**Small under-ice survey vehicle: product brief**

**Who and why**
- Polar research groups want to survey the water below shelf and sea ice through one narrow hole.
- They need a small torpedo-shaped autonomous underwater vehicle that is carried down, swims free, surveys, returns to a dock and recharges.
- Crews are two or three people in a tent, and some vehicles will be lost.

**What it must do**
- Work at 300 m in sea water near freezing.
- Run 3 hours at 0.9 m/s.
- Record temperature, salinity and depth, range the ice above and the bed below, and take pictures downward.
- Report and be located without a tether.
- Hold depth with propulsion stopped, in water up to 2 kg/m³ off the density it was ballasted for.
- Cross the fresh melt layer under way.
- Pitch 10° either way in sea water, and turn on the spot.
- Carry 0.2 kg (in air) of self-logging guest instruments.

**Limits**
- Carrier bay: 650 mm long, 300 wide, 160 high.
- Mass: 3 kg at most.
- Dock: charges without contacts through the nose. The receiver is 30 mm across and must come within 8 mm of the dock's face.
- Slush and loose lines drift about the dock.
- Survives a 100 N knock on its widest point.

**In the field**
- Ballast and guest instruments are changed with hand tools, without opening anything dry.
- A gloved hand can arm it from outside.

**Volume, cost and maker**
- Five a year.
- €12,000 each for parts and labour, sensors excluded.
- Made by a small instrument workshop. Its machines take pieces up to 300 mm long, and there is no money for moulds or dies.

**Design reasoning**

**What 300 m and near-freezing water ask**

Sea water at 300 m presses with 1,025 × 9.81 × 300 = 3.0 MPa. The vehicle must also weigh what it displaces, so every sealed litre costs 1.025 kg. At 3 kg the budget is 2.9 litres.

**A dry tube inside a wet skin**

The obvious layout seals the whole body. A body long and wide enough for the sensors encloses about 3.1 litres, so it would have to weigh 3.2 kg to sink. That breaks the mass limit, and its odd-shaped head would be a pressure vessel.

I flood the skin and keep only batteries, boards and the drives for depth and pitch dry, in a plain tube. The wet skin carries no pressure and can be thin nylon. Foam fills the spare room, and the whole displaces about 2.5 litres.

The tube is drawn 6061, 68 mm outside with a 2 mm wall, 265 mm long. Even with no help from its end caps it buckles only at E/(4(1−ν²)) × (t/R)³ = 19,400 × (2/33)³ = 4.3 MPa. Hoop stress at the bored seal seats is 3.0 × 34/1.75 = 58 MPa. Titanium would end the corrosion worry but not fit the price, so the aluminium is hard anodised and carries zinc anodes. Each cap has two O-rings, and the sea holds it shut.

**Holding depth with the propeller stopped**

Thrusters could hold depth, but the brief wants them off. An oil bladder needs a high-pressure pump and valves. A piston that moves sea water in and out needs one screw and one motor.

A 20 mm bore with 60 mm stroke moves 18.8 ml, or ±9.4 ml. At depth the sea pushes with 3.0 MPa × 314 mm² = 950 N, and seal friction brings that to about 1,050 N. The Tr6x1 screw at friction 0.15 takes 0.71 N·m for 1,200 N, and the bought gearhead gives 1.2 N·m. A 30 mm bore would need 1.26 N·m before any seal friction. The screw locks itself, so holding depth costs no power. Two thrust bearings, one for each direction, pass the force into the cylinder, past the gearhead.

**Pitching with the battery**

The heaviest thing that can be moved is the battery, about 0.25 kg with its carriage. It slides ±15 mm on two rods. Standing the vehicle on end loads the drive with 2.5 N, and the screw drive is rated for 10 N. No moving fins or wet seals are needed.

**Pushing and turning among slush and lines**

An open propeller would catch lines at the dock. I put a 40.6 mm propeller inside the tail cone, fed by four slots 7 mm wide, with a 23 mm jet behind. At 5,000 rpm and pitch 23 mm, with about a third lost to slip, it should pump 1.1 l/s. The jet then leaves at 2.65 m/s, and thrust at 0.9 m/s is 1,025 × 0.0011 × 1.75 = 2.0 N. Drag, on some 0.0085 m² with an assumed coefficient of 0.4, is 1.4 N. The jet takes about 4 W. At half efficiency that is 0.015 N·m on the shaft, against the motor's 0.04.

Rudders do nothing at standstill. Two 12 mm motors therefore sit back to back in a 22 mm cross tunnel near the stern. Through open mouths about 0.4 l/s would give some 0.4 N, roughly 190 mm behind mid-length. But an open 22 mm mouth would let a line reach the propeller behind it. Two bars 1.2 mm thick therefore cross each mouth and leave (22 − 2 × 1.2)/3 = 6.5 mm, less than the pump's slots. They cover 13% of the mouth, at some cost in thrust. The tunnel has its own wall, so the main pump cannot rob it. All three motors run flooded, without shaft seals.

**Wings for the melt layer**

In fresh water the vehicle is about 63 g heavy, far beyond the piston. Two fixed wings, 4,000 mm² together, give about 0.7 N at 6° of pitch, against the 0.62 N that it is heavy, which should carry it across.

Each wing must take 100 N at its tip. The worst section is about 23 mm in, or 25 along the swept blade, where 2.5 N·m acts on 11.4 mm³: 220 MPa. Nylon stands 48, so the wings are milled from 6061, which stands 240. The root tongue is bedded in epoxy, 6.6 mm deep over its 41 mm chord, through the fairing and a saddle beneath. It bears on the nylon with 6 × 9,030/(41 × 6.6²) = 30 MPa.

**A head that sees up, down and the dock**

The charging coil comes first, its face 5 mm behind the nose tip. Behind it, one acetal frame carries the sounder, its upward transducer, the camera, the compass and the modem, which rises into a flooded dome. The compass sits about 245 mm ahead of the nearest motor unit, but only 140 ahead of the steel cells and the piston's magnet at their foremost, so it must be calibrated over their travel. The salinity probe hangs in a keel, in clean flow.

Guest instruments use three spare pairs of holes in the frame. Tungsten ballast comes out to make up for them: four weights in the chin, three in the keel and six rods behind a belly hatch, 161 g in all.

**Power and wiring**

Four standard 18650 cells hold 4 × 3.6 × 3.5 = 50 Wh. Cruise needs about 13 W, so three hours take 39 Wh. Three round boards stand behind the battery. A magnetic key in the belly arms the vehicle through the tube wall. Held by a small screw, it would need a hex key; only pushed in, it could be pulled out by a line. So the key is itself a screw, M12x1, that goes in with three turns of a tab 18 mm wide and 10 high. An O-ring under its head keeps it from shaking loose.

Six head cables and three motor cables enter through potted penetrators. The nine motor wires end in one latched plug, with slack loops, so the stern unit can be laid aside before it is unplugged. The battery leads hang in a coil that takes up its travel.

**Five a year from a 300 mm workshop**

No mould pays at this volume, so skin, thruster frame and propellers are sintered in PA12. Bosses, ducts and vanes then cost nothing extra. Fairing and tail cone together would be 388 mm long, so they are two pieces that meet in a sliding lap. The lap also absorbs the nylon's greater shrinkage in ice water. The pressure hull's sealing faces and the seats of the thrust and shaft bearings are turned in aluminium. Motors, screws, bearings, cells, sensors, penetrators and seals are bought.

**Putting it together and opening it again**

The piston drive is built on the front cap, then battery, boards and rails follow behind it. The tube slides over them and the collar is screwed on. The finished fairing with its wings slides on from aft. The thruster frame, already screwed to the rear cap, plugs in and closes the tube. Tail cone, head, keel and ballast come last.

To open the dry part, the tail cone comes off, the vent plug is opened, and the thruster frame serves as the handle that draws the cap. A damaged wing can only be re-bedded with the fairing off. That is the price of a bonded root.

**Check against the brief**

The model below still lacks the changes asked for under guests, dock and loose lines, and all three hold up its release.

- **300 m:** the tube meets it by calculation; caps, foam and the whole vehicle are to be pressure-tested.
- **3 h at 0.9 m/s:** to be tested. It takes 39 of the cells' rated 50 Wh, and near freezing they may give little more than that. Pump flow and drag are also open.
- **Measurements, reporting and location:** met, with depth sensor, probe, two-way sounder, camera and modem. Nothing looks ahead, so the dock is found by acoustic positioning alone. Whether that lands the nose on the dock's coil is to be tested; what guides the dock has must be asked of the buyer.
- **Density ±2 kg/m³:** met near the surface as drawn. The piston's 9.7 g, less 4 g of ballast error, covers 2.2 kg/m³ on 2.53 litres, but only 2 on 2.85, which the vehicle must not exceed with guests and the longer head. How much lift the foam loses at 300 m is to be tested.
- **Melt layer:** to be tested. At 2.85 litres the vehicle is 71 g heavy there, or 0.70 N, which takes all the lift at 6°; the pitch that it then needs is to be worked out. The vehicle cannot hover there unless it is re-ballasted.
- **Pitch 10°:** to be tested. The travel left with guest sensors aboard and the piston at mid-stroke, about 8 mm, gives about 14° if the centre of gravity lies 3 mm below that of buoyancy, and less if the guests all sit aft or the piston stands forward. Both centres, and the travel left in that worst case, must be worked out with the longer head. That small margin also makes roll soft, so guests must balance from side to side.
- **Turning on the spot:** to be tested. A single stern tunnel also pushes the vehicle sideways, and how far it drifts in a full turn must be worked out first.
- **Guest 0.2 kg:** missed. The ballast can make up for 0.2 kg as dense as aluminium, but that takes 74 cm³, and the room beside the camera is only about 880 mm² × 40 mm = 35 cm³ a side, less cables. The same mass of potted sensors takes about 100 cm³. Solid steel outweighs the removable ballast and needs its own foam. No cable port is spare. The head must grow at the camera, where the bay leaves up to 65 mm, or 2 × 880 × 105 = 185 cm³ in all, and its foam and balance must be worked out anew.
- **Bay:** met, at 585 × 256 × 137 mm in 650 × 300 × 160. The longer head must stay within the 65 mm left.
- **3 kg:** met as drawn, about 2.5 kg, 2.6 with cables and 2.7 with guests. The longer head adds to that, and its mass is to be worked out.
- **Slush and loose lines:** to be tested going ahead, missed astern. Going ahead, no intake is open wider than 7 mm: the pump's slots are 7 mm, and the bars in the steering tunnel's mouths leave 6.5. The bars, the thrust that they cost and the pump's intake are to be tested. Astern, as in backing off the dock, the pump draws through its 23 mm nozzle, whose five vanes leave wider gaps; these must be narrowed.
- **Dock:** the distance is met, 5 mm of the 8 allowed with the nose against the dock, but charging is missed. Sea water under ice is below 0 °C, where charging can plate lithium in these cells and end in a fire. The battery's protection board, which has a thermistor, therefore bars charging there, and cells as cold as the sea take no charge. A heater fed by the dock must warm them first and keep them warm; its power, its place in the carriage and its leads are to be worked out.
- **100 N knock:** met by calculation, with only 8% in hand in the blade.
- **Ballast and guests without opening anything dry:** met for ballast, under chin cover, keel and belly hatch. Missed for guests: they are screwed on from above the frame, under foam, so the head shell must come off, and for that the modem's dry-mate plug must be parted, which bares contacts that must stay dry. The longer head must let them be fitted from below.
- **Arming with a gloved hand:** to be tested. The key needs no tool. If its O-ring takes 40 N to squeeze, the thread asks about 40 × 0.2 × 12 = 96 N·mm, or 5 N at each end of the tab. Whether a thick glove can start the thread, and the key's hold under way, are to be tested.
- **Pieces up to 300 mm, no moulds or dies:** met; the longest, the tube, is 265 mm.
- **€12,000:** not costed; parts and labour must be priced before release. The drawn aluminium tube, sintered nylon, standard cells and bought gear motors serve it.

design.py (build123d, millimetres) builds the pieces and their assembly, and ends with product, the parts list, where each made piece names the folder of its shop programs. Its other words: bodies: what moves as one, the first standing still; joins: how the copies of a body hold; joints: a tree, each at 0 in the pose drawn; stops: copies that meet at the end of a range; couples: gears, screws, belts and cables; cables: drawn only; order: each copy with the way it comes from, and how far; show: about six seconds of the product at work; stands: false if it is held, hung or bolted down; yearly: how many are made in a year; spec: the ratings, loads, sizes and flows of such a product; drives: what moves each axis; tools: tool points with their payload; balances: it walks, flies, swims or balances; unit: two parts of one bought reducer or screw. Part 1 of 4:

FILE: design.py
"""TRIPLE nanoAUV: an under-ice survey vehicle, a flooded fairing over a pressure tube rated for 300 m."""

import functools
import math

from build123d import *


# X runs aft from the nose. Angles round the hull count from +Y (starboard) toward +Z.
AXIS_Z = 71.5
SEAM = 0.15  # gap round a cover
SLIDE = 0.2  # play on each side of a sintered fit
BOND = 0.04  # play of a seat that is glued
HARD_COAT, CYLINDER_COAT = 0.03, 0.05  # hard anodising; half of it grows outward, so each coat takes its thickness from a fit's diameter

# Threads: major diameter: (pitch, clearance hole, countersink)
METRIC = {1.6: (0.35, 1.8, None), 2: (0.4, 2.2, 4.5), 2.5: (0.45, 2.7, 5.6), 3: (0.5, 3.2, 6.72)}
SINTERED_CLEAR = {2: 2.4, 3: 3.4}  # ISO 273 medium, where a sintered piece spans a pattern of screws
# Thread-forming screws in nylon: diameter: (pilot, clearance hole, counterbore)
FORMING = {1.7: (1.3, 1.9, 3.4), 2.2: (1.7, 2.4, 4.6)}
INSERT_D, INSERT_L = 3, 4  # M2 heat-set inserts, under whatever is opened often

# Head
HEAD_R, HEAD_WALL, HEAD_END = 46, 2, 191
HEAD_ROWS = [  # x, half width, bottom, top
    (0, 2, -5, 1), (1, 7, -9, 10), (3, 12.5, -14, 21), (6, 17.5, -18, 29), (10, 22.5, -22, 36), (15, 27, -25.5, 41.5),
    (20, 30.5, -28.5, 44.5), (30, 36, -33, 46), (40, 39.5, -36.5, 46), (55, 43, -40.5, 46), (70, 45, -43, 46),
    (90, 46, -45, 46), (110, 46, -46, 46), (HEAD_END, 46, -46, 46)]
DECK_LINE = [(-2, 16), (4, 21), (11, 24.3), (25, 26.7), (52, 29.3), (87, 32.3), (125, 37), (150, 41.8), (166, 46), (174, 48.6)]
DECK_WALL = 2.4
DECK_WINDOW = (33, 103, 27)  # from, to, half width
DOME_WALL = 1.6
DOME_ROWS = [
    (2.7, 2.5, 11, 17), (3.2, 6, 7, 21), (4.2, 9.5, 4, 25.5), (6, 13, 0, 31), (10, 18.5, -5, 40), (18, 25.5, -10, 50), (28, 30.5, -16, 58.5),
    (40, 33, -19, 63.5), (52, 34, -21, 65.5), (65, 34.5, -21, 65.5), (78, 34.5, -20, 64), (90, 33.5, -18, 62), (114, 30.5, -4, 57),
    (138, 26, 10, 52), (154, 22, 18, 48.7), (166, 18, 24, 46.1), (172, 15, 27, 44.5)]
DOME_VENT_D, DOME_VENTS = 1.3, [10, 18] + [28 + 12.2 * k for k in range(12)]
DECK_VENT_D = 2.5  # under the last two vents, at the head's highest point
DOME_NOTCH_H, DOME_NOTCHES = 1.6, [(5, 23), (53, 87), (125, 153)]
DOME_TAIL_END, DOME_TAIL_R, DOME_TAIL_SINK = 166, 17.5, 1  # the dome's tail lies in a rebate of the deck, so that its rim is thick enough to sinter
DOME_SCREWS = [(28, -20, 23.5), (28, 20, 23.5), (109, 0, 31.3)]  # x, y, height of the seat under the deck
CHIN_TOP, CHIN_END, CHIN_CORNER = -10, 67.5, 6
CHIN_VENT_Z, CHIN_VENTS = -14, [8, 13, 17, 26, 37, 48]
CHIN_SCREW_X, CHIN_SCREWS = 61, [(-27, 41), (207, 41), (270, 39.3)]  # angle, radius of the seat
NOSE_WEIGHT_D, NOSE_WEIGHT_L = 11, 12.5  # tungsten, screwed in; with the keel's weights they stand in for the payload
NOSE_WEIGHTS = [(x, side * y, floor) for x, y, floor in ((55, 12, -32.5), (44, 18.5, -26.5)) for side in (-1, 1)]
FRAME_SCREW_XS, FRAME_SCREW_Y, FRAME_SEAT_Z, FRAME_WELL_D = (86.5, 146.5), 40.6, -8, 7
FRAME_COUNTERBORE, FRAME_COUNTERBORE_LS = 4.6, (4, 5)  # each well ends where it leaves the skin, and a counterbore goes on to the seat
HEAD_SCREW_X, HEAD_SCREW_ANGLES, HEAD_PAD_R = 183, (55, 125, 270), 41.4

# Keel pod
KEEL_T, KEEL_FRONT, KEEL_KNEE, KEEL_STEP, KEEL_END = 10, 106, 150, 167, 183
PROBE_D, PROBE_Z, PROBE_FROM, PROBE_TO = 8, -66.5, 157, 185
KEEL_SHELF = PROBE_Z + PROBE_D / 2 + 0.6
KEEL_SCREWS, KEEL_PAD_Z, KEEL_SEAT_Z, KEEL_EAR_D = [(124, 0), (172, -8.2), (172, 8.2)], -40, -49.5, 7  # the aft two stand in ears, beside the probe
KEEL_CABLE_X, KEEL_WAY_W, PROBE_WAY = 148.7, 4, (18, 8.6)  # the probe passes out through the shell on its cable
PROBE_CLAMP, PROBE_CLAMP_SCREWS, PROBE_CLAMP_SEAT = (146, 165, 1.6), [(161.5, -59), (155.5, -53)], 3.2  # from, to, y of the joint; x, z; y
WEIGHT_D, WEIGHT_L = 7, 13  # tungsten rod
KEEL_WEIGHT_XS, KEEL_WEIGHT_FLOOR = (141, 170, 178.3), -59.3  # left out one by one

# Collar
COLLAR_FROM, COLLAR_RING_END, COLLAR_END, COLLAR_SPIGOT_R = 177, 193, 199, 43
SEGMENT_FROM, SEGMENT_ARC, SEGMENT_ANGLES, SEGMENT_R, SEGMENT_CORNER = 183, 50, (90, 230, 310), 45.7, 3
LUG_SIZE, LUG_ANGLES = (5, 8, 1.3), (45, 135, 225, 315)  # length, width, height: they key fairing and wings against roll
CAP_SCREW_ANGLES = [a + side * 13.5 for a in SEGMENT_ANGLES for side in (-1, 1)]
COLLAR_SEAT_R = 44.2

# Pressure tube and caps
TUBE_D, TUBE_BORE, TUBE_SEAT, TUBE_FROM, TUBE_L = 68, 64, 64.5, 183.5, 265
TUBE_RELIEF, TUBE_LEAD_IN = 65.6, (5.9, 7.8)  # the seals pass the screw holes untouched
CAP_FLANGE, CAP_PLATE, CAP_L, CAP_SCREW_Z, TUBE_SEAT_L = 2.5, 10, 22, 6.5, 20
FRONT_FACE = TUBE_FROM - CAP_FLANGE
REAR_FACE = TUBE_FROM + TUBE_L + CAP_FLANGE

# Hull fairing
HULL_R, HULL_WALL = 41, 2.4
HULL_END = 438  # fairing and tail cone are two pieces, as the sintering room is 300 long
LAP_L, LAP_R, LAP_GAP = 2.5, 39.7, 0.8  # they meet in a sliding lap, as nylon shrinks 0.5 more than the tube in ice water
HULL_BORE_R = HULL_R - HULL_WALL
FLARE = [(200, HEAD_R), (211, 44), (226, HULL_R)]
FLARE_BORE = [(FLARE[0][0] + 2, COLLAR_SPIGOT_R + SLIDE), (FLARE[-1][0] - 2, HULL_BORE_R)]
SLEEVE_R, SLEEVE_BORE_R = HULL_BORE_R - SLIDE, TUBE_D / 2 + 0.2  # saddle, flank rings and thruster frame
HULL_SCREW_X, HULL_SCREW_ANGLES = 196.5, (252, 270, 288)
AIR_WAY_W, FLOOD_HOLE_D, FLOOD_HOLE_XS = 3, 3, (203, 235, 420)  # water enters by the belly; air leaves by a groove under the back, to the head and to the lap
HATCH_L, HATCH_ARC, HATCH_SCREW_DX = 80, 56, 36.5  # the ballast hatch, in the belly amidships
BALLAST_D, BALLAST_L, BALLAST_R, BALLAST_DX, BALLAST_STEP, BALLAST_ROW = 4, 30, 36.35, 15.8, 9, 6  # two rows of slots for tungsten rods
BALLAST_FITTED = 6  # in sea water
MIDSHIP = 325
PLATE_OFFSET, PLATE_W, PLATE_ARC = 68, 24, 70
PLATE_SCREWS = [(dx, a) for dx in (-9.5, 0, 9.5) for a in (-31.4, 31.4)] + [(dx, a) for dx in (-9.5, 9.5) for a in (-15.7, 0, 15.7)]
SADDLE_PITCH, SADDLE_ROW, SADDLE_HALF = 23.5, 17, 42
SADDLE_SCREWS = [(MIDSHIP + k * SADDLE_PITCH, a) for k in (-1.5, -0.5, 0.5, 1.5) for a in (-SADDLE_ROW, SADDLE_ROW)]
KEY_SCREW_DX = 1.5 * SADDLE_PITCH
ROOT_SCREWS = [(331 + 11 * k, a) for k in range(-2, 3) for a in (-7, 7)]
BAY_L, BAY_W, BAY_OFFSETS = 26, 54, (15, 62)  # windows for foam in the saddle and in a flank ring, from midship
FLANK_RING_END, NOTCH_FLOOR, NOTCH_W = 82, 30, 8  # from midship
LARGE_SEAT_R, SMALL_SEAT_R = 39.4, 39.6
KEY_THREAD, KEY_NECK, KEY_HEAD = 12, 3, (20, 3)  # the magnetic arming key, in the belly under the aft plates: M12x1 and its length; diameter and height of the head
KEY_R = SLEEVE_BORE_R + 0.3  # its inner end
KEY_ANGLE = 278  # its magnet stands 5 beside the reed contact's middle, where the field runs along the reeds
KEY_TAB, KEY_EYE_D = (18, 3, 10), 3  # a gloved hand turns the key by this tab, which has an eye for a lanyard

# Wings and fins
WING_ROOT, WING_TIP = (HULL_R, 309, 350, 4.6), (128, 365, 370.5, 2.6)  # y, leading edge, trailing edge, thickness
# The tongue is bedded over the whole chord in saddle and fairing together, 6.6 deep: 100 N at the tip bears on the nylon with 30 MPa of the 48 that it stands.
TONGUE_FROM, TONGUE_TO, TONGUE_T, TONGUE_FOOT = *WING_ROOT[1:3], 3.7, 34.4
ROOT_PIN_D, ROOT_PIN_L, ROOT_PIN_R = 2, 60, 36.3
FIN_ROOT, FIN_TIP = (24, 527.5, 567.5, 4.4), (45, 557, 573, 1.8)

# Tail
TAIL_LINE = [(470, HULL_R), (490, 40.5), (505, 39.6), (522, 38), (543, 34.5), (557, 31), (569, 26.2), (576, 21.8), (580.5, 17)]
TAIL_END, RING_D, RING_L, RING_THREAD = TAIL_LINE[-1][0], 31, 4.5, 28
RING_LOCK_SEAT, CONE_RIB = (30.3, 0.82), (3, 37.1)  # diameter and depth for a 28 x 1 O-ring; length and bore radius
SLOT_X, SLOT_W, SLOT_ARC, SLOT_ANGLES = 457.5, 7, 45, (45, 135, 225, 315)  # the pump's intake, 850 mm2 in all
INTAKE_ARC, CAGE_BORE_R = 54, 35  # the cage's window behind each slot; one of them passes a spanner to the vent plug
TUNNEL_X, TUNNEL_D, TUNNEL_WALL, TUNNEL_IN = 484.5, 22, 1.5, 18
MOUTH_BARS = (1.2, 32, 36)  # thickness, from, to: two across each mouth of the tunnel leave gaps of 6.5, less than the pump's slots
LINER_LINE = [(451.5, 6.3), (473, 10), (482, 15.5), (503.5, 15.5)]
LINER_BACK, LINER_SCREWS = 34.5, [(455.5, 37.5), (500, 37)]  # x, seat

# Everything from here down is hidden by the skin
# Cap seals and ports
SPIGOT_PLAY, LAND_PLAY, GLAND_PLAY, PILOT_PLAY = 0.08, 0.1, 0.06, 0.02  # the least, on the diameter, once both faces are coated; bores are cut H8 and spigots h8
SPIGOT_R, CAP_POCKET_R, CAP_DISH_R, CAP_DISH_Z = (TUBE_SEAT - SPIGOT_PLAY) / 2 - HARD_COAT, 28.5, 21, 7
CAP_LAND_R = (TUBE_RELIEF - LAND_PLAY) / 2 - HARD_COAT
CAP_GROOVES, CAP_GROOVE_W, CAP_GROOVE_R = (10.3, 15.8), 3.3, 30.25  # for 60 x 2.5 rings, squeezed 20%
CAP_SCREW_DEPTH, BLIND_DEPTH, PORT_THREAD, PORT_HEAD = 5.3, 6, 6, 10  # the radial holes are wet: their drill points stay 2.3 or more from any port
PORT_GROOVE = (1.35, 0.78)  # width and depth, for 1 mm cord
PORT_HOLE, PORT_NUT = 6.1, (8, 2.5)  # a nut inside draws each fitting tight, with room for a socket 13.8 across
PORT_FLATS, STUD_FLATS = 5.1, 5  # hole and stud are double-D, so that neither the fitting nor its cable turns
FRONT_STUD, REAR_STUD = CAP_PLATE + 3, CAP_DISH_Z + 3
FRONT_PORT_R, FRONT_PORT_ANGLES = 21, [-10 - 32 * k for k in range(6)]  # coil, modem, probe, camera, sounder, compass
DEPTH_PORT = (0, -9.5)
REAR_PORTS, VENT_AT, RELIEF_AT, VENT_THREAD = [(-6, 0), (6, 0), (-6, 11.5)], (-13, -16), (13, -16), 8
ANODE_AT, CAP_BOND_AT, MOTOR_BOND_AT = (-18, 16), (18, 16), (-6, 4.2)  # a wire bonds the main motor's housing to the rear cap and its anode
BOND_LUG, BOND_TAP = (4.5, 0.5, 6.5, 1.8), 4.2  # ring, thickness, length, barrel
CAGE_SCREW_R, CAGE_SCREW_ANGLES, CAGE_LUG = 28, (62, 118, 255, 285), (3, 8)  # the thruster frame is screwed to the rear cap, and is the handle that draws it
BUTTON_D, BUTTON_L, BUTTON_ANGLES = 8, 4, (30, 150)  # zinc anodes on the cylinder's flange

# Buoyancy engine
ENGINE_Z, BORE, STROKE = 11, 20, 60
MOUTH_X, CYLINDER_L, CYLINDER_R, BARREL_R, BARREL_THREAD, BARREL_THREAD_L = 112.5, 176.5, 12, 12.5, 22, 8.5
MOUTH_RELIEF, MOUTH_LEAD_IN, STOP_PIN_D = 21.2, (7, 9), 4  # the seals pass the stop pin's holes untouched
FLANGE_R, FLANGE_T, FLANGE_PCR, FLANGE_ANGLES, GLAND_D, GLAND_LEAD = 20, 5, 16.5, (90, 210, 330), 26, 0.6
FLANGE_Z, FLANGE_FLAT = FRONT_FACE - MOUTH_X, 15  # the flat passes the depth sensor
HONING = 0.02  # off the coated bore's diameter: 0.04 of the coat stays, at Ra 0.2
BARE_BORE = BORE + CYLINDER_COAT - HONING
RING_GROOVE_W, RING_GROOVE_DEPTH = 2.65, 1.6  # for 2 mm cord, squeezed 20%
GLAND_GROOVE_Z = FLANGE_Z + 3.5
CROWN_X, PISTON_L, PISTON_R, PISTON_NECK = 149, 102, 9.9, (17, 88, 6)
PISTON_GROOVES, GUIDE_GROOVES, GUIDE_W, GUIDE_R = (9, 13), (4.5, 97), 3.15, 8.5
PISTON_GROOVE_DEPTH, SCRAPER_Z, SCRAPER_W = 1.72, 1.3, 2  # the sliding seals are squeezed 14%; a scraper clears the honed bore ahead of them
PISTON_HOLLOW, NUT_THREAD, NUT_L, GUIDE_PIN_Z, GUIDE_PIN_D, GUIDE_PIN_L = 87, 10, 12, 92, 5, 7.1
GUIDE_SEAT_D, GUIDE_SEAT_DEPTH = 6, 0.5  # a spot face: the guide pin's head is clamped flat on it, which keeps the bending out of the thread
GUIDE_SLOT_Z, GUIDE_SLOT_L, GUIDE_SLOT_W = CROWN_X + GUIDE_PIN_Z - MOUTH_X, STROKE + 2, GUIDE_PIN_D + 0.1
STOP_PIN_Z = CROWN_X - STROKE / 2 - STOP_PIN_D / 2 - MOUTH_X
GUIDE_PIN_TAP, GUIDE_THREAD_L, GUIDE_RELIEF, MAGNET_POCKET, DRIVER_SLOT = 6.5, 4, (1.1, 2.3), (3.1, 3.3), (1.5, 1.2)  # the magnet lies under the slot
LEAD, SCREW_FROM, SCREW_COLLAR_X, SCREW_END = 1, 208, 282, 303.8
BARREL_END = MOUTH_X + CYLINDER_L
BLOCK_NOSE = BARREL_END - CROWN_X - PISTON_L - STROKE / 2  # the piston's aft stop
BLOCK_FLANGE, BLOCK_SPIGOT, BLOCK_WALL, BLOCK_HOLE, BLOCK_RELIEF, BLOCK_TAP = 2, 7, 3, 9.5, (2, 20.5), 4.7
THRUST_D, THRUST_L, THRUST_RACE = 14, 5, 1.5  # F6-14M, one on each side of the block's wall
MOUNT_X, MOUNT_L, MOUNT_BORE, MOUNT_WALL, MOUNT_SEAT_R = BARREL_END + BLOCK_FLANGE, 25.5, 21.5, 2.5, BARREL_R - 0.05
MOUNT_SCREW_Z, MOUNT_ANGLES, GEARHEAD_PCR, GEARHEAD_ANGLES, GEARHEAD_PILOT = 4, (30, 150, 270), 8.5, (90, 210, 330), 12
COUPLING_X, COUPLING_L, COUPLING_R, COUPLING_STEP = BARREL_END + BLOCK_WALL + THRUST_L, 15.5, 5.5, 7
COUPLING_BORES, COUPLING_FLAT, COUPLING_SCREW_Z, COUPLING_TAP, KEY_HOLE_D = (6, 4), 1.5, 11.5, 5, 6
CROSS_PIN_D, CROSS_PIN_L, CROSS_PIN_Z = 2.5, 10, 3.5
ENGINE_MOTOR_X, ENGINE_MOTOR_D, ENGINE_MOTOR_L, GEARHEAD_D, GEARHEAD_L, ENCODER_L = MOUNT_X + MOUNT_L, 16, 64, 22, 32, 6

# Chassis
DISC_R, DISC_T, DISC_XS = 31.8, 5, (203, 319, 423.5)
DISC_POSTS = [(-22.7, 6), (22.7, 6)]
RAIL_R, RAIL_W, RAIL_T, RAIL_ANGLES, RAIL_NOTCH, RAIL_SCREW_DEPTH = 27.4, 8, 2, (30, 150), 11.6, 7
RAIL_L = DISC_XS[2] + DISC_T - DISC_XS[0]
SWITCH_XS, POT_L, POT_TRAVEL, POT_SCREW_DX = (218, 218 + STROKE), 60, 45, 28
DISC_NOTCH, BOARD_NOTCH, LOOP_WINDOW = (15, 24.5, 5.5), (13, 24.5, 6.5), (0, -21, 26, 9)  # cable notches: y, z, radius
LIGHTENING, REAR_WINDOW = (19, -11, 13, 16), (0, 1, 44, 10)  # a window on each side of the front disc, and one across the rear disc
DESICCANT_AT, DESICCANT_D, DESICCANT_L = (0, 19.5), 14, REAR_FACE - CAP_PLATE - DISC_XS[2] - 0.3  # its collar bears on the rear disc, and the rear cap shuts it in
# A leak probe stands in the limber notch of the front and of the rear disc, 0.4 over the tube's floor: level, 1 ml wets both, and pitched, the lower one
LEAK_W, LEAK_FOOT, LEAK_TAB, LEAK_SCREW_Z, LEAK_LEAD_Z = 6, (-31.6, -25.6), (-27.5, -20, 1), -22.5, -26.6  # foot: from, to; tab: from, to, thickness
LIMBER_W, LIMBER_TOPS = 12, (LEAK_FOOT[1] + 0.1, -29)  # at the probes, and in the middle disc
# The thrusters' nine wires share one latched plug, which stands free on the rear disc, 10 inside the tube's mouth
MOTOR_SOCKET_AT, MOTOR_SOCKET, MOTOR_SOCKET_R, MOTOR_PLUG_L, SOCKET_EAR, SOCKET_SCREW_Y = (0, -12), (16, 6, 7), 1.5, 8, (7, 15, 3), 12  # ear: from, to, thickness
MOTOR_WAYS = {"port": -5, "main": 0, "starboard": 5}

# Trim mass
TRIM_X, TRIM_TRAVEL, CARRIAGE_L, CARRIAGE_R, CARRIAGE_TOP, LID_T = 263.5, 15, 74, 31.3, 6.7, 4.8
CARRIAGE_X = TRIM_X - CARRIAGE_L / 2
CELL_D, CELL_L, CELL_PCR, CELL_ANGLES, CELL_Z = 18.4, 65, 21, [270 + 52.9 * k for k in (-1.5, -0.5, 0.5, 1.5)], 3.9
PAD_SIZE, PAD_GAP = (20, 5, 1.6), 1.1  # foam ahead of the cells, squeezed 31%
STRAP_T, STRAP_W, STRAP_L, TAB_L = 0.3, 5, 25, 8
SEPARATOR_SIZE = (0.28, 5.2, 62)  # insulates each can from the next, and bonds the four into one block
LID_SCREW_R, LID_SCREW_ANGLES = 27.8, (270 - 52.9, 270, 270 + 52.9)
RODS, ROD_D, ROD_L, ROD_SEAT, BUSH_D, BUSH_L = [(-7.5, -5), (7.5, -5)], 4, 117, 3.2, 5.5, 4
BUFFER_L = CARRIAGE_X - TRIM_TRAVEL - DISC_XS[0] - DISC_T
TRIM_Z, TRIM_SCREW_D, TRIM_SCREW_L, TRIM_NUT_AF, TRIM_NUT_L, TRIM_MOTOR_HOLES, TRIM_MOTOR_SEAT = -7.5, 4, 51, 6, 6, 4.5, (3.3, 1)
GUARD_AT, GUARD_SIZE, BALANCE_R = (0, -19), (30, 9, 3), 15.3  # the battery's protection board, and the ways of its leads
GUARD_POCKET = [(10.5, -13.5), (10.5, -8), (18, -1.5), (23, -1.5), (23, -7), (15.3, -23.7)]

# Boards
BOARD_R, BOARD_T, BOARD_PCR, BOARD_ANGLES, BOARD_GAPS = 30, 1.6, 26, (90, 210, 330), (60, 10, 8)
BOARD_XS = [DISC_XS[1] + DISC_T + sum(BOARD_GAPS[:k + 1]) + k * BOARD_T for k in range(3)]  # control, power, thruster
CONTROL_CUT, STACK_AT, STACK_PINS, STACK_PITCH = -16, (0, -10.5), 16, 2
SOCKETS = {  # y, z and the plug of each keyed socket
    # No plug fits a socket of another supply: four ways have switched 5 V, five ways switched 3.3 V, three and six ways the hull's own 3.3 V
    "control": {"modem": (17.8, 11.4, "SH4"), "probe": (21, 6, "SH5"), "potentiometer": (21, 0.6, "SH3"), "encoder": (22, -4.8, "SH6"), "depth": (-18.2, 11.4, "SH6"),
                "compass": (-21, 6, "SH5"), "sounder": (-21, 0.6, "SH4"), "camera": (-21, -4.8, "SH4"), "fore limit": (-13.3, 0.6, "SH3"), "aft limit": (-13.3, -4.8, "SH3")},
    "power": {"battery": (0, -19, "XT30"), "trim": (11.5, -19, "PH2"), "coil": (11.5, 20.5, "PH4"), "piston": (-11.5, 20.5, "PH2")},
    "thruster": {"main": (6, 11.5, "XH3"), "starboard": (6, 0, "PH3"), "port": (-6, 0, "PH3"), "leak": (0, -23.5, "SH2")}}
PLUGS = {  # JST SH, PH, XH and XT30: width, depth, and the heights of socket and mated plug over the board
    "SH2": (3, 2.8, 2.87, 5), "SH3": (4, 2.8, 2.87, 5), "SH4": (5, 2.8, 2.87, 5), "SH5": (6, 2.8, 2.87, 5), "SH6": (7, 2.8, 2.87, 5),
    "PH2": (5.8, 4.5, 5.67, 7), "PH3": (4.5, 7.8, 5.67, 7), "PH4": (9.8, 4.5, 5.67, 7), "XH3": (5.7, 9.8, 7.07, 9.8), "XT30": (10.2, 5.2, 10.07, 16)}

# Thrusters
SKIRT_FROM, CAGE_END, SHROUD_FROM, SHROUD_END, SHROUD_R, DUCT_R = 436, 464, 500, 544, 24, 20.8
BELL_R, BELL_L, BELL_RIM_R = 23.6, 4, 24.9  # the shroud's mouth
# The cross tunnel walls the steering flow off from the pump's suction. It widens round the motors, and the duct liners plug into its ends.
CROSS_R, CROSS_BORE_R, CROSS_LAP, CROSS_SPOKE_T, LEAD_SLIT = 14.4, 13.2, 4, 1.2, 2.4
PYLON_T, VANE_T, VANE_ANGLES, VANE_SCREW_XS = 3, 4.6, (90, 210, 330), (508, 538)
STRUT_Z, STRUT_YS, STRUT_END = (13, 16), (27, 33), 504  # four struts beside the pylon tie the shroud to the cage
HOUSING_X, HOUSING_L, HOUSING_R, STATOR_D, HOUSING_WALL = 504.5, 37.5, 12.5, 22, 8
MOTOR_CAP_NOSE, MOTOR_CAP_SPIGOT, MOTOR_CABLE_AT, MOTOR_CABLE_D, SHAFT_HOLE, VANE_TAPS = 2, 6.5, (3.8, 7), 3.5, 6.5, (4, 4.6)
MOTOR_SPIGOT_R = (STATOR_D - PILOT_PLAY) / 2 - HARD_COAT
STATOR_X, STATOR_L, ROTOR_D, ROTOR_L = 514, 20, 11, 14
WET_BEARING = (4, 9, 4)  # 684: bore, outside, width
WET_SEAT, JOURNAL = WET_BEARING[1] + BOND / 2, WET_BEARING[0] - BOND / 2  # ceramic rings are bonded, not pressed
SHOULDER_XS = (HOUSING_X + MOTOR_CAP_SPIGOT, HOUSING_X + HOUSING_L - HOUSING_WALL)
SHAFT_D, SHAFT_FROM, SHAFT_END, SHAFT_FLAT, SHAFT_FLAT_L, SHAFT_TAP = 5, 506.5, 556, 1.5, 13.5, 7
PROPELLER_X, PROPELLER_R, PROPELLER_PITCH, PROPELLER_BLADES, PROPELLER_CAMBER = 543, 20.3, 23, 4, 0.6
BLADE_EDGE, BLADE_EDGE_R, BLADE_STATIONS = 0.6, 0.2, [k / 6 for k in range(7)]  # the edges' thickness and radius; sections along the chord
NOZZLE_X, NOZZLE_R, NOZZLE_SOCKET_R, NOZZLE_BORE_R = 532, 25, 22.6, 11.5
NOZZLE_L = TAIL_END + RING_L - NOZZLE_X
STATOR_VANES, STATOR_VANE_T = 5, 1  # in the nozzle: they take the swirl out of the jet, so that the propeller's torque doesn't heel the hull
STEER_D, STEER_L, STEER_Y, STEER_BOSS, STEER_BOSS_R, STEER_LEAD_Y = 12, 16, 3, 13, 7.5, REAR_PORTS[1][0]
STEER_CLAMP, STEER_CLAMP_W = (475.6, 10.3, 6.3), 6.2  # the screw's x, y and seat
STEER_PROP_Y, STEER_PROP_R, STEER_PITCH, STEER_HUB_L = 20, 10.2, 18, 7.5

# Sensors and floats
FRAME_Z, FRAME_T, FRAME_FORK, ARM_Y, ARM_SCREW_DEPTH = -5, 6, (102, 35.6), 39.25, 7
FRAME_TOP = FRAME_Z + FRAME_T
FRAME_LINE = [(15, 14), (34, 14), (34, 27), (52, 37), (80, 42.9), (COLLAR_FROM, 42.9)]
MODEM_X, MODEM_D, MODEM_H, SOUNDER_X, SOUNDER_D, SOUNDER_H, CAMERA_X, CAMERA_D, CAMERA_H = 62, 28, 60, 38, 24, 20, 88, 22, 33
SENSOR_SCREW_Y, MODEM_SCREW_Y, MODEM_WAY_D, MODEM_SOCKET, MODEM_PLUG = 7.5, 10.5, 14, (10, 6), (13, 20)  # a miniature underwater connector, M10 x 1
COIL_D, COIL_T, COIL_Z, COIL_NOSE, COIL_FOOT, COIL_SCREW_Y = 30, 10, 2.5, 3.5, (12, 9, 4), 5.5  # foot: length, half width, thickness
ICE_X, ICE_D, ICE_H = 23.5, 16, 20  # the echo sounder's second transducer looks up at the ice
COMPASS_AT, COMPASS_D, COMPASS_H = (72, -23.5), 20, 6  # 140 ahead of the nearest cell or magnet, 250 ahead of the nearest motor
PAYLOAD_PLACES = [(72, 23.5), (92, 23.5), (92, -23.5)]  # spare pairs of holes over the flooded bay beside the camera
# Head float and neck float lie unglued under and over the cylinder, and keep its stop pin in; frame, collar and head shell shut them in, and with the shell off they lift away
HEAD_FLOAT_X, HEAD_FLOAT_END, HEAD_FLOAT_R = FRAME_FORK[0] + SLIDE, COLLAR_FROM - SLIDE, 43.4
FLOAT_RECESS, HEAD_RECESS_R, NECK_RECESS_R = 8.3, 26.5, 21.2  # round the fittings; round flange and anodes
FLOAT_SLIT_W, FLOAT_SLITS = 2.5, [(side * y, floor) for y, floor in ((5.8, -22.3), (15.6, -15.5), (20.6, -9.5)) for side in (-1, 1)]  # a sensor's cable lies in each
NECK_FLOAT_STEPS = [(105.2, 29), (112.5, 32.4), (128, 34.6), (142, 37.2), (156, 40)]  # from, top: they follow the deck
DRIVER_WAY_D = 5  # up through both floats to the aft dome screw; the cables pass in their slits, on either side
DECK_FLOAT_LINE, DECK_FLOAT_T = [(33, 30), (45, 34), (65, 36.8), (85, 37.6), (105, 37.6)], 21
DECK_FLOAT_LEDGE = (3.5, 11)  # width and height of its lower terrace
DECK_FLOAT_TOP = FRAME_TOP + DECK_FLOAT_T
FLOAT_SCREWS, FLOAT_SEAT_Z, FLOAT_WELL_D = [(80, -10.5), (80, 10.5)], 30, 6.5
DOME_FLOAT_STEPS = [(33.5, 102.5, 26.5, 16, 41), (36, 102.5, 21.5, 16, 49)]  # from, to, half width, corner, top; the modem's transducer stands clear above them
HULL_FLOAT_OFFSET = FLANK_RING_END + SLIDE
HULL_FLOAT_L = SKIRT_FROM - MIDSHIP - HULL_FLOAT_OFFSET - SLIDE
FLARE_FLOAT_X, FLARE_FLOAT_GAP = COLLAR_END + SLIDE, 0.5
FLARE_FLOAT_L = MIDSHIP - HULL_FLOAT_OFFSET - FLARE_FLOAT_X
BACK_FLOAT_L = BAY_L - 2 * SEAM
STERN_FLOAT_X, STERN_FLOAT_L, STERN_FLOAT_FLOOR = CAGE_END + 0.25, 40, STRUT_Z[1]
STERN_FLOAT_BORE_R = 29  # over 1000 mm2 stay open past the cross tunnel, for the shroud's 870
TAIL_FLOAT_X, TAIL_FLOAT_LINE = 504.5, [(504.5, 36.8), (522, 35.1), (543, 31.4), (556, 27.7), (567, 23.4), (574, 19.2)]


CENTRED_UP = (Align.CENTER, Align.CENTER, Align.MIN)
CENTRED_DOWN = (Align.CENTER, Align.CENTER, Align.MAX)


def aft(x, y=0, z=0):
    """A place whose Z points aft, with X to starboard and Y up."""
    return Pos(x, y, z) * Plane.YZ.location


def forward(x, y=0, z=0):
    """A place whose Z points forward, with X to port and Y up."""
    return aft(x, y, z) * Rot(Y=180)


def radial(x, angle, r):
    """A place on the hull whose Z points outward."""
    return Pos(x, 0, 0) * Rot(X=angle - 90) * Pos(0, 0, r)


def spoke(z, angle, r):
    """A place on a turned piece whose Z points outward."""
    return Pos(0, 0, z) * Rot(Z=angle) * Rot(Y=90) * Pos(0, 0, r)


def polar(r, angle):
    return r * math.cos(math.radians(angle)), r * math.sin(math.radians(angle))


def both_flanks(spots, r):
    return [radial(x, side + a, r) for side in (0, 180) for x, a in spots]


def turned(profile):
    """Adds the solid of revolution about Z of a closed (radius, z) profile."""
    with BuildSketch(Plane.XZ) as section:
        Polygon(*profile, align=None)
    revolve(section.sketch, Axis.Z)


def sleeve(x0, x1, r0, r1, mode=Mode.ADD):
    """A tube along X."""
    with BuildSketch(Plane((x0, 0, 0), (0, 1, -6), (1, 0, 0))) as ring:
        Circle(r1)
        if r0:
            Circle(r0, mode=Mode.SUBTRACT)
    extrude(ring.sketch, x1 - x0, mode=mode)


def block(x0, x1, y0, y1, z0, z1, mode=Mode.ADD):
    with Locations(((x0 + x1) / 2, (y0 + y1) / 2, (z0 + z1) / 2)):
        Box(abs(x1 - x0), abs(y1 - y0), abs(z1 - z0), mode=mode)


def bores(places, d, depth, above=0):
    """Flat-ended holes that go down from each place."""
    with Locations(*[p * Pos(0, 0, above) for p in places]):
        Cylinder(d / 2, depth + above, align=CENTRED_DOWN, mode=Mode.SUBTRACT)


def screw_seats(places, clear, head, depth, above=5):
    """Clearance holes under each place, and counterbores over it."""
    bores(places, clear, depth, 0.5)
    bores(places, head, 0, above)


def countersinks(places, d, depth, above=1):
    _, clear, head = METRIC[d]
    bores(places, clear, depth)
    bores(places, head, 0, above)
    with Locations(*places):
        Cone(clear / 2, head / 2, (head - clear) / 2, align=CENTRED_DOWN, mode=Mode.SUBTRACT)


def sector(x0, x1, arc, corner=0, r0=25, r1=50):
    """A window on the top of the hull, with radial sides."""
    with BuildPart() as window:
        with BuildSketch(Plane.XZ.rotated((-arc / 2, 0, 0))):
            Polygon((x0, r0), (x1, r0), (x1, r1), (x0, r1), align=None)
        revolve(axis=Axis.X, revolution_arc=arc)
        if corner:
            fillet(window.edges().filter_by(GeomType.LINE).filter_by(lambda e: abs(e.tangent_at().X) < 0.1), corner)
    return window.part


def even(rows, count=36):
    """Rows at even steps, on curves that pass through the given ones and never overshoot them."""
    steps = [math.hypot(b[0] - a[0], max(abs(v - u) for u, v in zip(a[1:], b[1:]))) for a, b in zip(rows, rows[1:])]
    rates = [[(v - u) / h for u, v in zip(a, b)] for a, b, h in zip(rows, rows[1:], steps)]
    slopes = [rates[0], *([2 * p * q / (p + q) if p * q > 0 else 0 for p, q in zip(a, b)] for a, b in zip(rates, rates[1:])), rates[-1]]
    out = []
    for i in range(count):
        s, k = i * sum(steps) / (count - 1), 0
        while k < len(steps) - 1 and s > steps[k]:
            s, k = s - steps[k], k + 1
        t, h = s / steps[k], steps[k]
        out.append([(1 + 2 * t) * (1 - t) ** 2 * a + t * (1 - t) ** 2 * h * p + t * t * (3 - 2 * t) * b + t * t * (t - 1) * h * q
                    for a, b, p, q in zip(rows[k], rows[k + 1], slopes[k], slopes[k + 1])])
    return out


def egg(rows, wall=0):
    """A smooth body through elliptic sections; with a wall, the room inside it."""
    if wall:
        rows = [(x + 0.6 * wall, w - wall, z0 + wall, z1 - wall) for x, w, z0, z1 in rows[1:]]
    circle = Edge.make_circle(1, Plane((0, 0, 0), (0, 0, -1), (1, 0, 0)))
    return Solid.make_loft([
        Wire([circle.transform_geometry(Matrix([[1, 0, 0, x], [0, w, 0, 0], [0, 0, (z1 - z0) / 2, (z0 + z1) / 2]]))])
        for x, w, z0, z1 in even(rows)])


@functools.cache
def head_body(wall=0):
    return egg(HEAD_ROWS, wall)


@functools.cache
def over_deck(lift=0):
    """All that lies above the curved deck on which the dome stands."""
    line = [(x, z + lift) for x, z in DECK_LINE]
    with BuildPart() as room:
        with BuildSketch(Plane.XZ):
            with BuildLine():
                Spline(*line)
                Polyline(line[-1], (line[-1][0], 90), (line[0][0], 90), line[0])
            make_face()
        extrude(amount=60, both=True)
    return room.part


def dome_rebate(grow=0):
    """All that lies above the rebate for the dome's tail, from the last notch aft."""
    with BuildPart() as room:
        with Locations((DOME_TAIL_END - DOME_TAIL_R, 0, 0)):
            Cylinder(DOME_TAIL_R + grow, 60, rotation=(0, 0, 180), align=CENTRED_UP)
        block(DOME_NOTCHES[-1][1] - grow, HEAD_END, -HEAD_R, HEAD_R, 0, 60, Mode.INTERSECT)
        add(over_deck(-DOME_TAIL_SINK), mode=Mode.INTERSECT)
    return room.part


def chin_region(inset=0):
    with BuildPart() as room:
        with BuildSketch(Plane.XZ) as side:
            Polygon((-5, -60), (CHIN_END - inset, -60), (CHIN_END - inset, CHIN_TOP - inset), (-5, CHIN_TOP - inset), align=None)
            fillet(side.vertices().sort_by_distance((CHIN_END, 0, CHIN_TOP))[0], CHIN_CORNER - inset)
        extrude(amount=60, both=True)
    return room.part


@functools.cache
def tail_body(wall=0):
    line = [(x - 0.8 * wall * ((x - TAIL_LINE[0][0]) / (TAIL_END - TAIL_LINE[0][0])) ** 2, r - wall) for x, r in TAIL_LINE]
    with BuildPart() as body:
        with BuildSketch():
            with BuildLine():
                Spline(*line, tangents=((1, 0), (1, -1.4)))
                Polyline(line[-1], (line[-1][0], 0), (HULL_END - wall, 0), (HULL_END - wall, HULL_R - wall), line[0])
            make_face()
        revolve(axis=Axis.X)
    return body.part


def foil(y, lead, trail, t):
    """A symmetric wing section at y, with a blunt trailing edge."""
    chord, half, land = trail - lead, t / 2, 0.45
    side = [(lead + chord * u, land + (half - land) * v) for u, v in ((0.3, 1), (0.6, 0.76), (1, 0))]
    with BuildSketch(Plane.XZ.offset(-y)) as section:
        with BuildLine():
            for up in (1, -1):
                EllipticalCenterArc((side[0][0], 0), 0.3 * chord, half, start_angle=180, arc_size=-90 * up)
                Spline(*[(x, up * z) for x, z in side], tangents=((1, 0), (chord * 0.4, -up * (half - land))))
            Line(side[-1], (side[-1][0], -land))
        make_face()
    return section.sketch


def liner_window(grow=0):
    """The outline of the starboard duct liner, from its back outward."""
    with BuildPart() as window:
        with BuildSketch(Plane.XZ.offset(-LINER_BACK)) as outline:
            Polygon(*[(x, -z) for x, z in LINER_LINE], *LINER_LINE[::-1], align=None)
            fillet(outline.vertices(), 3)
            if grow:
                offset(amount=grow)
        extrude(amount=-10)
    return window.part


def segments(grow=0):
    """The three raised segments of the collar, which blend into its ring."""
    arc, root = SEGMENT_ARC + 2.5 * grow, HEAD_END + 2 * SEAM - grow
    with BuildPart() as segment:
        add(sector(SEGMENT_FROM - grow, COLLAR_END, arc, SEGMENT_CORNER))
        add(sector(root, COLLAR_END + 1, arc + 20))
        radials = segment.edges().filter_by(GeomType.LINE).filter_by(lambda e: abs(e.center().X - root) < 0.01)
        fillet(radials.sort_by(Axis.Z)[-2:], SEGMENT_CORNER)
    top = segment.part
    port = Rot(X=SEGMENT_ANGLES[1] - 90) * top
    return [top, port, port.mirror(Plane.XZ)]


def chin_seats(drop=0):
    return [radial(CHIN_SCREW_X, a, r - drop) for a, r in CHIN_SCREWS]


def dome_seats():
    return [Pos(*at) * Rot(X=180) for at in DOME_SCREWS]


def frame_seats():
    return [Pos(x, side * FRAME_SCREW_Y, FRAME_SEAT_Z) * Rot(180, 0, -side * 90) for x in FRAME_SCREW_XS for side in (-1, 1)]


def head_seats():
    return [radial(HEAD_SCREW_X, a, HEAD_PAD_R + 1.4) for a in HEAD_SCREW_ANGLES]


def keel_seats(z=KEEL_SEAT_Z):
    return [Pos(*at, z) * Rot(X=180) for at in KEEL_SCREWS]


def probe_clamp_seats():
    return [Pos(x, PROBE_CLAMP_SEAT, z) * Rot(X=-90) for x, z in PROBE_CLAMP_SCREWS]


def liner_seats():
    return [radial(x, 0, r) for x, r in LINER_SCREWS]


def cap_seats(x, r):
    return [radial(x, a, r) for a in CAP_SCREW_ANGLES]


def arm_seats():
    return [aft(COLLAR_FROM + 10, side * ARM_Y, FRAME_Z + FRAME_T / 2) for side in (-1, 1)]


def lugs(grow=0, mode=Mode.ADD):
    length, width, height = LUG_SIZE
    with Locations(*[radial(COLLAR_RING_END + length / 2, a, COLLAR_SPIGOT_R) for a in LUG_ANGLES]):
        Box(length + 2 * grow, width + 2 * grow, 2 * (height + grow), mode=mode)


def hull_seats():
    return [radial(HULL_SCREW_X, a, HEAD_R - 1.6) for a in HULL_SCREW_ANGLES]


def air_way(x0, x1):
    block(x0, x1, -AIR_WAY_W / 2, AIR_WAY_W / 2, 0, LAP_R + SEAM / 2, Mode.SUBTRACT)


def hatch_window(x, grow=0):
    return Rot(X=180) * sector(x - HATCH_L / 2 - grow, x + HATCH_L / 2 + grow, HATCH_ARC + 2.8 * grow, 3)


def hatch_seats(x, r):
    return [radial(x + dx, 270, r) for dx in (-HATCH_SCREW_DX, HATCH_SCREW_DX)]


def ballast_slots(x):
    """In the order in which they are filled: the forward row first, from the keel line outward."""
    return [radial(x + dx, 270 + side * (k + 0.5) * BALLAST_STEP, BALLAST_R) for dx in (-BALLAST_DX, BALLAST_DX) for k in range(BALLAST_ROW // 2) for side in (-1, 1)]


def cage_seats():
    return [aft(REAR_FACE + CAGE_LUG[0], *polar(CAGE_SCREW_R, a)) for a in CAGE_SCREW_ANGLES]


def large_seats():
    return both_flanks(SADDLE_SCREWS + [(MIDSHIP + dx, 0) for dx in (-KEY_SCREW_DX, KEY_SCREW_DX)], LARGE_SEAT_R)


def plate_seats(x):
    return both_flanks([(x + dx, a) for dx, a in PLATE_SCREWS], SMALL_SEAT_R)


def plate_window(x, grow=0):
    """The place of a starboard flank plate."""
    return Rot(X=-90) * sector(x - PLATE_W / 2 - grow, x + PLATE_W / 2 + grow, PLATE_ARC + 2.8 * grow, 1.5)


def slot_windows(arc):
    return [Rot(X=a - 90) * sector(SLOT_X - SLOT_W / 2, SLOT_X + SLOT_W / 2, arc) for a in SLOT_ANGLES]


def vane_seats():
    return [radial(x, a, r - 0.15) for x, r in zip(VANE_SCREW_XS, (SHROUD_R, NOZZLE_R)) for a in VANE_ANGLES]


def clamp_seats():
    x, y, z = STEER_CLAMP
    return [Pos(x, side * y, -z) * Rot(X=180) for side in (-1, 1)]


def lid_seats(z):
    return [Pos(*polar(LID_SCREW_R, a), z) for a in LID_SCREW_ANGLES]


def circle_of(r, angles, z=0, centre=(0, 0)):
    return [Pos(*centre, z) * Pos(*polar(r, a)) for a in angles]


def grooved(r, grooves):
    """Profile points along a diameter, through grooves (from, width, root radius)."""
    return [p for z, w, root in grooves for p in ((r, z), (root, z), (root, z + w), (r, z + w))]


def blades(count, r0, r1, pitch, z, height, root_t, tip_t, camber=0):
    """Helical blades round Z. Each is a foil, thickest at mid-chord, that thins to two rounded edges."""
    with BuildPart() as blade:
        for along in BLADE_STATIONS:
            swell = 4 * along * (1 - along)
            middle = z + along * height - swell * camber
            root, tip = ((BLADE_EDGE + swell * (t - BLADE_EDGE)) / 2 for t in (root_t, tip_t))
            with BuildSketch(Plane.XZ.rotated((0, 0, 360 * along * height / pitch))):
                Polygon((r0, middle - root), (r1, middle - tip), (r1, middle + tip), (r0, middle + root), align=None)
        loft()
        fillet(blade.edges().filter_by(lambda edge: abs(edge.length - (r1 - r0)) < 0.001), BLADE_EDGE_R)
    return [Rot(Z=360 * k / count) * blade.part for k in range(count)]


# ---- Skin ----

def make_head_shell():
    with BuildPart() as bosses:
        with Locations(*[p * Pos(0, 0, -3) for p in frame_seats()]):
            Box(FRAME_WELL_D + 2.4, FRAME_WELL_D + 2.4, 28, align=CENTRED_UP)
        with Locations(*[radial(HEAD_SCREW_X, a, HEAD_PAD_R) for a in HEAD_SCREW_ANGLES]):
            Box(10, 9, 6, align=CENTRED_UP)
        with Locations(*[Pos(*at, KEEL_PAD_Z) for at in KEEL_SCREWS]):
            Cylinder(3.5, 8, align=CENTRED_DOWN)
        with Locations(*dome_seats()):
            Cylinder(3, 5, align=CENTRED_DOWN)
        with Locations(*[p * Pos(11, 0, 0) for p in chin_seats(7)]):
            Box(7, 8, 14, align=CENTRED_UP)
    with BuildPart() as lugs:  # behind the chin cover's screws
        with Locations(*[p * Pos(4.5, 0, 0) for p in chin_seats(1.6)]):
            Box(16, 7, 5, align=CENTRED_DOWN)
    with BuildPart() as room:
        add(head_body(HEAD_WALL))
        add(over_deck(-DECK_WALL), mode=Mode.SUBTRACT)
        add(bosses.part, mode=Mode.SUBTRACT)
    with BuildPart() as shell:
        add(head_body())
        for notch in segments(SEAM):
            add(notch, mode=Mode.SUBTRACT)
        add(over_deck(), mode=Mode.SUBTRACT)
        add(dome_rebate(SLIDE), mode=Mode.SUBTRACT)
        add(room.part, mode=Mode.SUBTRACT)
        add(chin_region(), mode=Mode.SUBTRACT)
        add(lugs.part)
        x0, x1, half = DECK_WINDOW
        with BuildSketch(Plane.XY.offset(20)):
            with Locations(((x0 + x1) / 2, 0)):
                RectangleRounded(x1 - x0, 2 * half, DOME_FLOAT_STEPS[0][3])
        extrude(amount=25, mode=Mode.SUBTRACT)
        screw_seats(frame_seats(), SINTERED_CLEAR[2], FRAME_COUNTERBORE, 4, 8)
        bores([p * Pos(0, 0, FRAME_COUNTERBORE_LS[k // 2]) for k, p in enumerate(frame_seats())], FRAME_WELL_D, 0, 25)
        screw_seats(head_seats(), FORMING[2.2][1], 6, 3)
        bores(dome_seats(), FORMING[2.2][1], 6, 1)
        bores(chin_seats(1.6), FORMING[2.2][0], 6)
        bores(keel_seats(), INSERT_D, 11)
        bores([Pos(x, 0, HEAD_R + 1) for x in DOME_VENTS[-2:]], DECK_VENT_D, 10)
        bores([Pos(CAMERA_X, 0, -38)], CAMERA_D - 4, 10)  # the camera's port
        bores([Pos(ICE_X, 0, 30)], ICE_D - 1, 9)  # the upward beam's way into the dome
        bores([Pos(DOME_SCREWS[2][0], 0, KEEL_PAD_Z)], DRIVER_WAY_D + 1.5, 8)  # drain and driver way
        bores([Pos(x, 0, KEEL_PAD_Z) for x in KEEL_WEIGHT_XS[:2]], DECK_VENT_D, 8)  # an empty pocket of the keel sheds its air
        with BuildSketch(Plane.XY.offset(KEEL_PAD_Z)):
            with Locations((KEEL_CABLE_X + PROBE_WAY[0] / 4, 0)):
                SlotOverall(*PROBE_WAY)
        extrude(amount=-8, mode=Mode.SUBTRACT)
    return shell.part

def make_dome():
    with BuildPart() as room:
        add(egg(DOME_ROWS[1:-3], DOME_WALL))
        with Locations(*dome_seats()):
            Cylinder(3, 45, align=CENTRED_DOWN, mode=Mode.SUBTRACT)
    with BuildPart() as notches:
        for x0, x1 in DOME_NOTCHES:
            for side in (-1, 1):
                block(x0, x1, side * 9, side * 40, 10, 50)
        add(over_deck(DOME_NOTCH_H), mode=Mode.SUBTRACT)
        with Locations(*dome_seats()):
            Cylinder(3.1, 13, align=CENTRED_DOWN, mode=Mode.SUBTRACT)
    with BuildPart() as over_shell:
        add(over_deck())
        split(bisect_by=Plane.YZ.offset(DOME_NOTCHES[-1][1]), keep=Keep.BOTTOM)
        add(dome_rebate())
    with BuildPart() as dome:
        add(egg(DOME_ROWS))
        add(over_shell.part, mode=Mode.INTERSECT)
        add(room.part, mode=Mode.SUBTRACT)
        add(notches.part, mode=Mode.SUBTRACT)
        bores([Pos(x, 0, 75) for x in DOME_VENTS], DOME_VENT_D, 45)
        bores(dome_seats(), FORMING[2.2][0], 11)
    return dome.part


def make_chin_cover():
    with BuildPart() as room:
        add(head_body(HEAD_WALL))
        with Locations(*chin_seats(1.6)):
            Cylinder(3.8, 6, align=CENTRED_UP, mode=Mode.SUBTRACT)
        with Locations(*[Pos(x, y, floor + 7) for x, y, floor in NOSE_WEIGHTS]):
            Cylinder(NOSE_WEIGHT_D / 2 + 1.1, 20, align=CENTRED_DOWN, mode=Mode.SUBTRACT)
    with BuildPart() as cover:
        add(head_body())
        add(chin_region(SEAM), mode=Mode.INTERSECT)
        add(room.part, mode=Mode.SUBTRACT)
        screw_seats(chin_seats(), *FORMING[2.2][1:], 3)
        bores([Pos(*at) for at in NOSE_WEIGHTS], NOSE_WEIGHT_D + 2 * SLIDE, 0, NOSE_WEIGHT_L)
        bores([Pos(*at) for at in NOSE_WEIGHTS], INSERT_D, INSERT_L + 0.2)
        bores([Pos(SOUNDER_X, 0, FRAME_Z - SOUNDER_H)], SOUNDER_D - 2, 20)  # the echo sounder's port
        bores([Pos(x, 0, CHIN_VENT_Z) * Rot(X=90) for x in CHIN_VENTS], DOME_VENT_D, 50, 50)
    return cover.part


@functools.cache
def keel_body():
    """The keel, before the probe's clamp is parted from its starboard side."""
    bottom = PROBE_Z - KEEL_T / 2
    rake = (-HEAD_R - bottom) / (KEEL_KNEE - KEEL_FRONT)
    ear_x, ear_y = KEEL_SCREWS[-1]
    with BuildPart() as keel:
        with BuildSketch(Plane.XZ):
            Polygon((KEEL_FRONT - 8 / rake, 8 - HEAD_R), (KEEL_KNEE, bottom), (KEEL_STEP, bottom), (KEEL_STEP, KEEL_SHELF),
                    (KEEL_END, KEEL_SHELF), (KEEL_END, 8 - HEAD_R), align=None)
        extrude(amount=KEEL_T / 2, both=True)
        fillet([e for e in keel.edges() if abs(e.center().Y) > 1 and e.center().X < KEEL_STEP - 1 and e.center().Z < -HEAD_R], KEEL_T / 2 - 0.2)
        fillet(keel.edges().filter_by(Axis.Z).group_by(Axis.X)[-1], 4)
        with BuildSketch(Plane.XY.offset(KEEL_SEAT_Z)):
            SlotCenterPoint((ear_x, 0), (ear_x, ear_y), KEEL_EAR_D)
        extrude(amount=8)
        sleeve(0, HEAD_END, 0, HEAD_R, Mode.SUBTRACT)
        bores([aft(KEEL_STEP, 0, PROBE_Z)], PROBE_D, KEEL_STEP - PROBE_FROM)
        with BuildSketch(Plane.XZ):  # the probe's cable way
            Polygon((KEEL_CABLE_X - 2, 1 - HEAD_R), (KEEL_CABLE_X - 2, PROBE_Z + 3), (KEEL_CABLE_X + 3, PROBE_Z - 2), (PROBE_FROM + 0.1, PROBE_Z - 2),
                    (PROBE_FROM + 0.1, PROBE_Z + 2), (KEEL_CABLE_X + 2, PROBE_Z + 8), (KEEL_CABLE_X + 2, 1 - HEAD_R), align=None)
        extrude(amount=KEEL_WAY_W / 2, both=True, mode=Mode.SUBTRACT)
        bores([Pos(x, 0, KEEL_WEIGHT_FLOOR) for x in KEEL_WEIGHT_XS], WEIGHT_D + 2 * SLIDE, 0, 20)
        block(*KEEL_WEIGHT_XS[1:], -1, 1, -HEAD_R - 2, 0, Mode.SUBTRACT)
        screw_seats(keel_seats(), SINTERED_CLEAR[2], 4.6, 6, 14)
    return keel.part


def probe_clamp_region(inset=0):
    x0, x1, joint = PROBE_CLAMP
    with BuildPart() as region:
        block(x0 + inset, x1 - inset, joint + inset, KEEL_T, -AXIS_Z - 1, 0)
        block(x0 + inset, KEEL_STEP + 1, inset, KEEL_T, -AXIS_Z - 1, KEEL_SHELF - inset)
    return region.part


def make_keel_pod():
    with BuildPart() as keel:
        add(keel_body())
        add(probe_clamp_region(), mode=Mode.SUBTRACT)
        bores(probe_clamp_seats(), FORMING[2.2][0], 7.1)
    return keel.part


def make_probe_clamp():
    """It bears on the probe alone, and covers its cable"""
    x0, _, joint = PROBE_CLAMP
    with BuildPart() as clamp:
        add(keel_body())
        add(probe_clamp_region(SLIDE), mode=Mode.INTERSECT)
        block(x0, KEEL_STEP, 0, joint + SLIDE, PROBE_Z, KEEL_SHELF, Mode.SUBTRACT)  # open over the probe
        block(x0, KEEL_CABLE_X + KEEL_WAY_W / 2, 0, KEEL_WAY_W / 2, PROBE_Z, 0, Mode.SUBTRACT)  # and ahead of its cable
        screw_seats(probe_clamp_seats(), *FORMING[2.2][1:], PROBE_CLAMP_SEAT)
    return clamp.part


def make_collar():
    with BuildPart() as collar:
        sleeve(SEGMENT_FROM, HEAD_END, 0, SEGMENT_R)
        add(Compound(segments()), mode=Mode.INTERSECT)
        sleeve(COLLAR_FROM, HEAD_END, 0, HEAD_R - HEAD_WALL - SLIDE)
        with Locations(*[radial(HEAD_SCREW_X, a, HEAD_PAD_R) for a in HEAD_SCREW_ANGLES]):
            Box(12, 9.4, 3, align=CENTRED_UP, mode=Mode.SUBTRACT)
        sleeve(HEAD_END, COLLAR_RING_END, 0, SEGMENT_R)
        sleeve(COLLAR_RING_END, COLLAR_END, 0, COLLAR_SPIGOT_R)
        sleeve(COLLAR_FROM, FRONT_FACE, 0, TUBE_D / 2 - 2, Mode.SUBTRACT)
        sleeve(FRONT_FACE, COLLAR_END, 0, TUBE_D / 2 + SLIDE, Mode.SUBTRACT)
        chamfer(collar.faces().sort_by(Axis.X)[-1].edges(), 0.6)
        countersinks(cap_seats(FRONT_FACE + CAP_SCREW_Z, COLLAR_SEAT_R), 3, 13, 2)
        bores(head_seats(), FORMING[2.2][0], 7.5)
        lugs()
        bores(hull_seats(), FORMING[1.7][0], 7)
        screw_seats(arm_seats(), METRIC[2.5][1], 5, 15, 20)
        block(COLLAR_FROM, COLLAR_END, -AIR_WAY_W / 2, AIR_WAY_W / 2, HULL_R, HEAD_R - HEAD_WALL + SLIDE, Mode.SUBTRACT)
    return collar.part


def make_hull_fairing():
    with BuildPart() as fairing:
        with BuildSketch():
            with BuildLine():
                Spline(*FLARE, tangents=((1, 0), (1, 0)))
                Polyline(FLARE[-1], (HULL_END - LAP_GAP, HULL_R), (HULL_END - LAP_GAP, LAP_R), (HULL_END + LAP_L, LAP_R), (HULL_END + LAP_L, HULL_BORE_R), *FLARE_BORE[::-1],
                         (COLLAR_RING_END, COLLAR_SPIGOT_R + SLIDE), (COLLAR_RING_END, HEAD_R), FLARE[0])
            make_face()
        revolve(axis=Axis.X)
        for side in (0, 180):
            add([Rot(X=side) * plate_window(MIDSHIP + dx, SEAM) for dx in (-PLATE_OFFSET, PLATE_OFFSET)], mode=Mode.SUBTRACT)
        block(TONGUE_FROM - SLIDE, TONGUE_TO + SLIDE, -HEAD_R, HEAD_R, -TONGUE_T / 2 - SLIDE, TONGUE_T / 2 + SLIDE, Mode.SUBTRACT)
        screw_seats(large_seats(), *FORMING[2.2][1:], 2)
        screw_seats(both_flanks(ROOT_SCREWS, SMALL_SEAT_R), *FORMING[1.7][1:], 2)
        screw_seats(hull_seats(), *FORMING[1.7][1:], 2)
        lugs(SLIDE / 2, Mode.SUBTRACT)
        air_way(COLLAR_END, HULL_END + LAP_L)
        bores([radial(x, 270, HEAD_R + 1) for x in FLOOD_HOLE_XS], FLOOD_HOLE_D, 10)
        add(hatch_window(MIDSHIP, SEAM), mode=Mode.SUBTRACT)
        bores([radial(MIDSHIP + PLATE_OFFSET, KEY_ANGLE, HULL_R + 1)], KEY_HEAD[0] + 2 * SLIDE, 10)
    return fairing.part


def make_ballast_hatch():
    with BuildPart() as hatch:
        sleeve(-HATCH_L, HATCH_L, SLEEVE_R, HULL_R)
        add(hatch_window(0), mode=Mode.INTERSECT)
        countersinks(hatch_seats(0, HULL_R - 0.1), 2, 3)
        bores(ballast_slots(0), 2, 0, 6)  # each slot floods and drains
    return hatch.part


def wing_blade():
    with BuildPart() as blade:
        loft([foil(*WING_ROOT), foil(*WING_TIP)])
    return blade.part


def pin_hole():
    return aft(TONGUE_TO, ROOT_PIN_R)


def make_wing():
    """Starboard as built; its section is symmetric, so it serves to port too."""
    with BuildPart() as wing:
        add(wing_blade())
        block(TONGUE_FROM, TONGUE_TO, TONGUE_FOOT, HULL_R, -TONGUE_T / 2, TONGUE_T / 2)
        bores([pin_hole()], ROOT_PIN_D + 0.1, TONGUE_TO - TONGUE_FROM)
    return wing.part
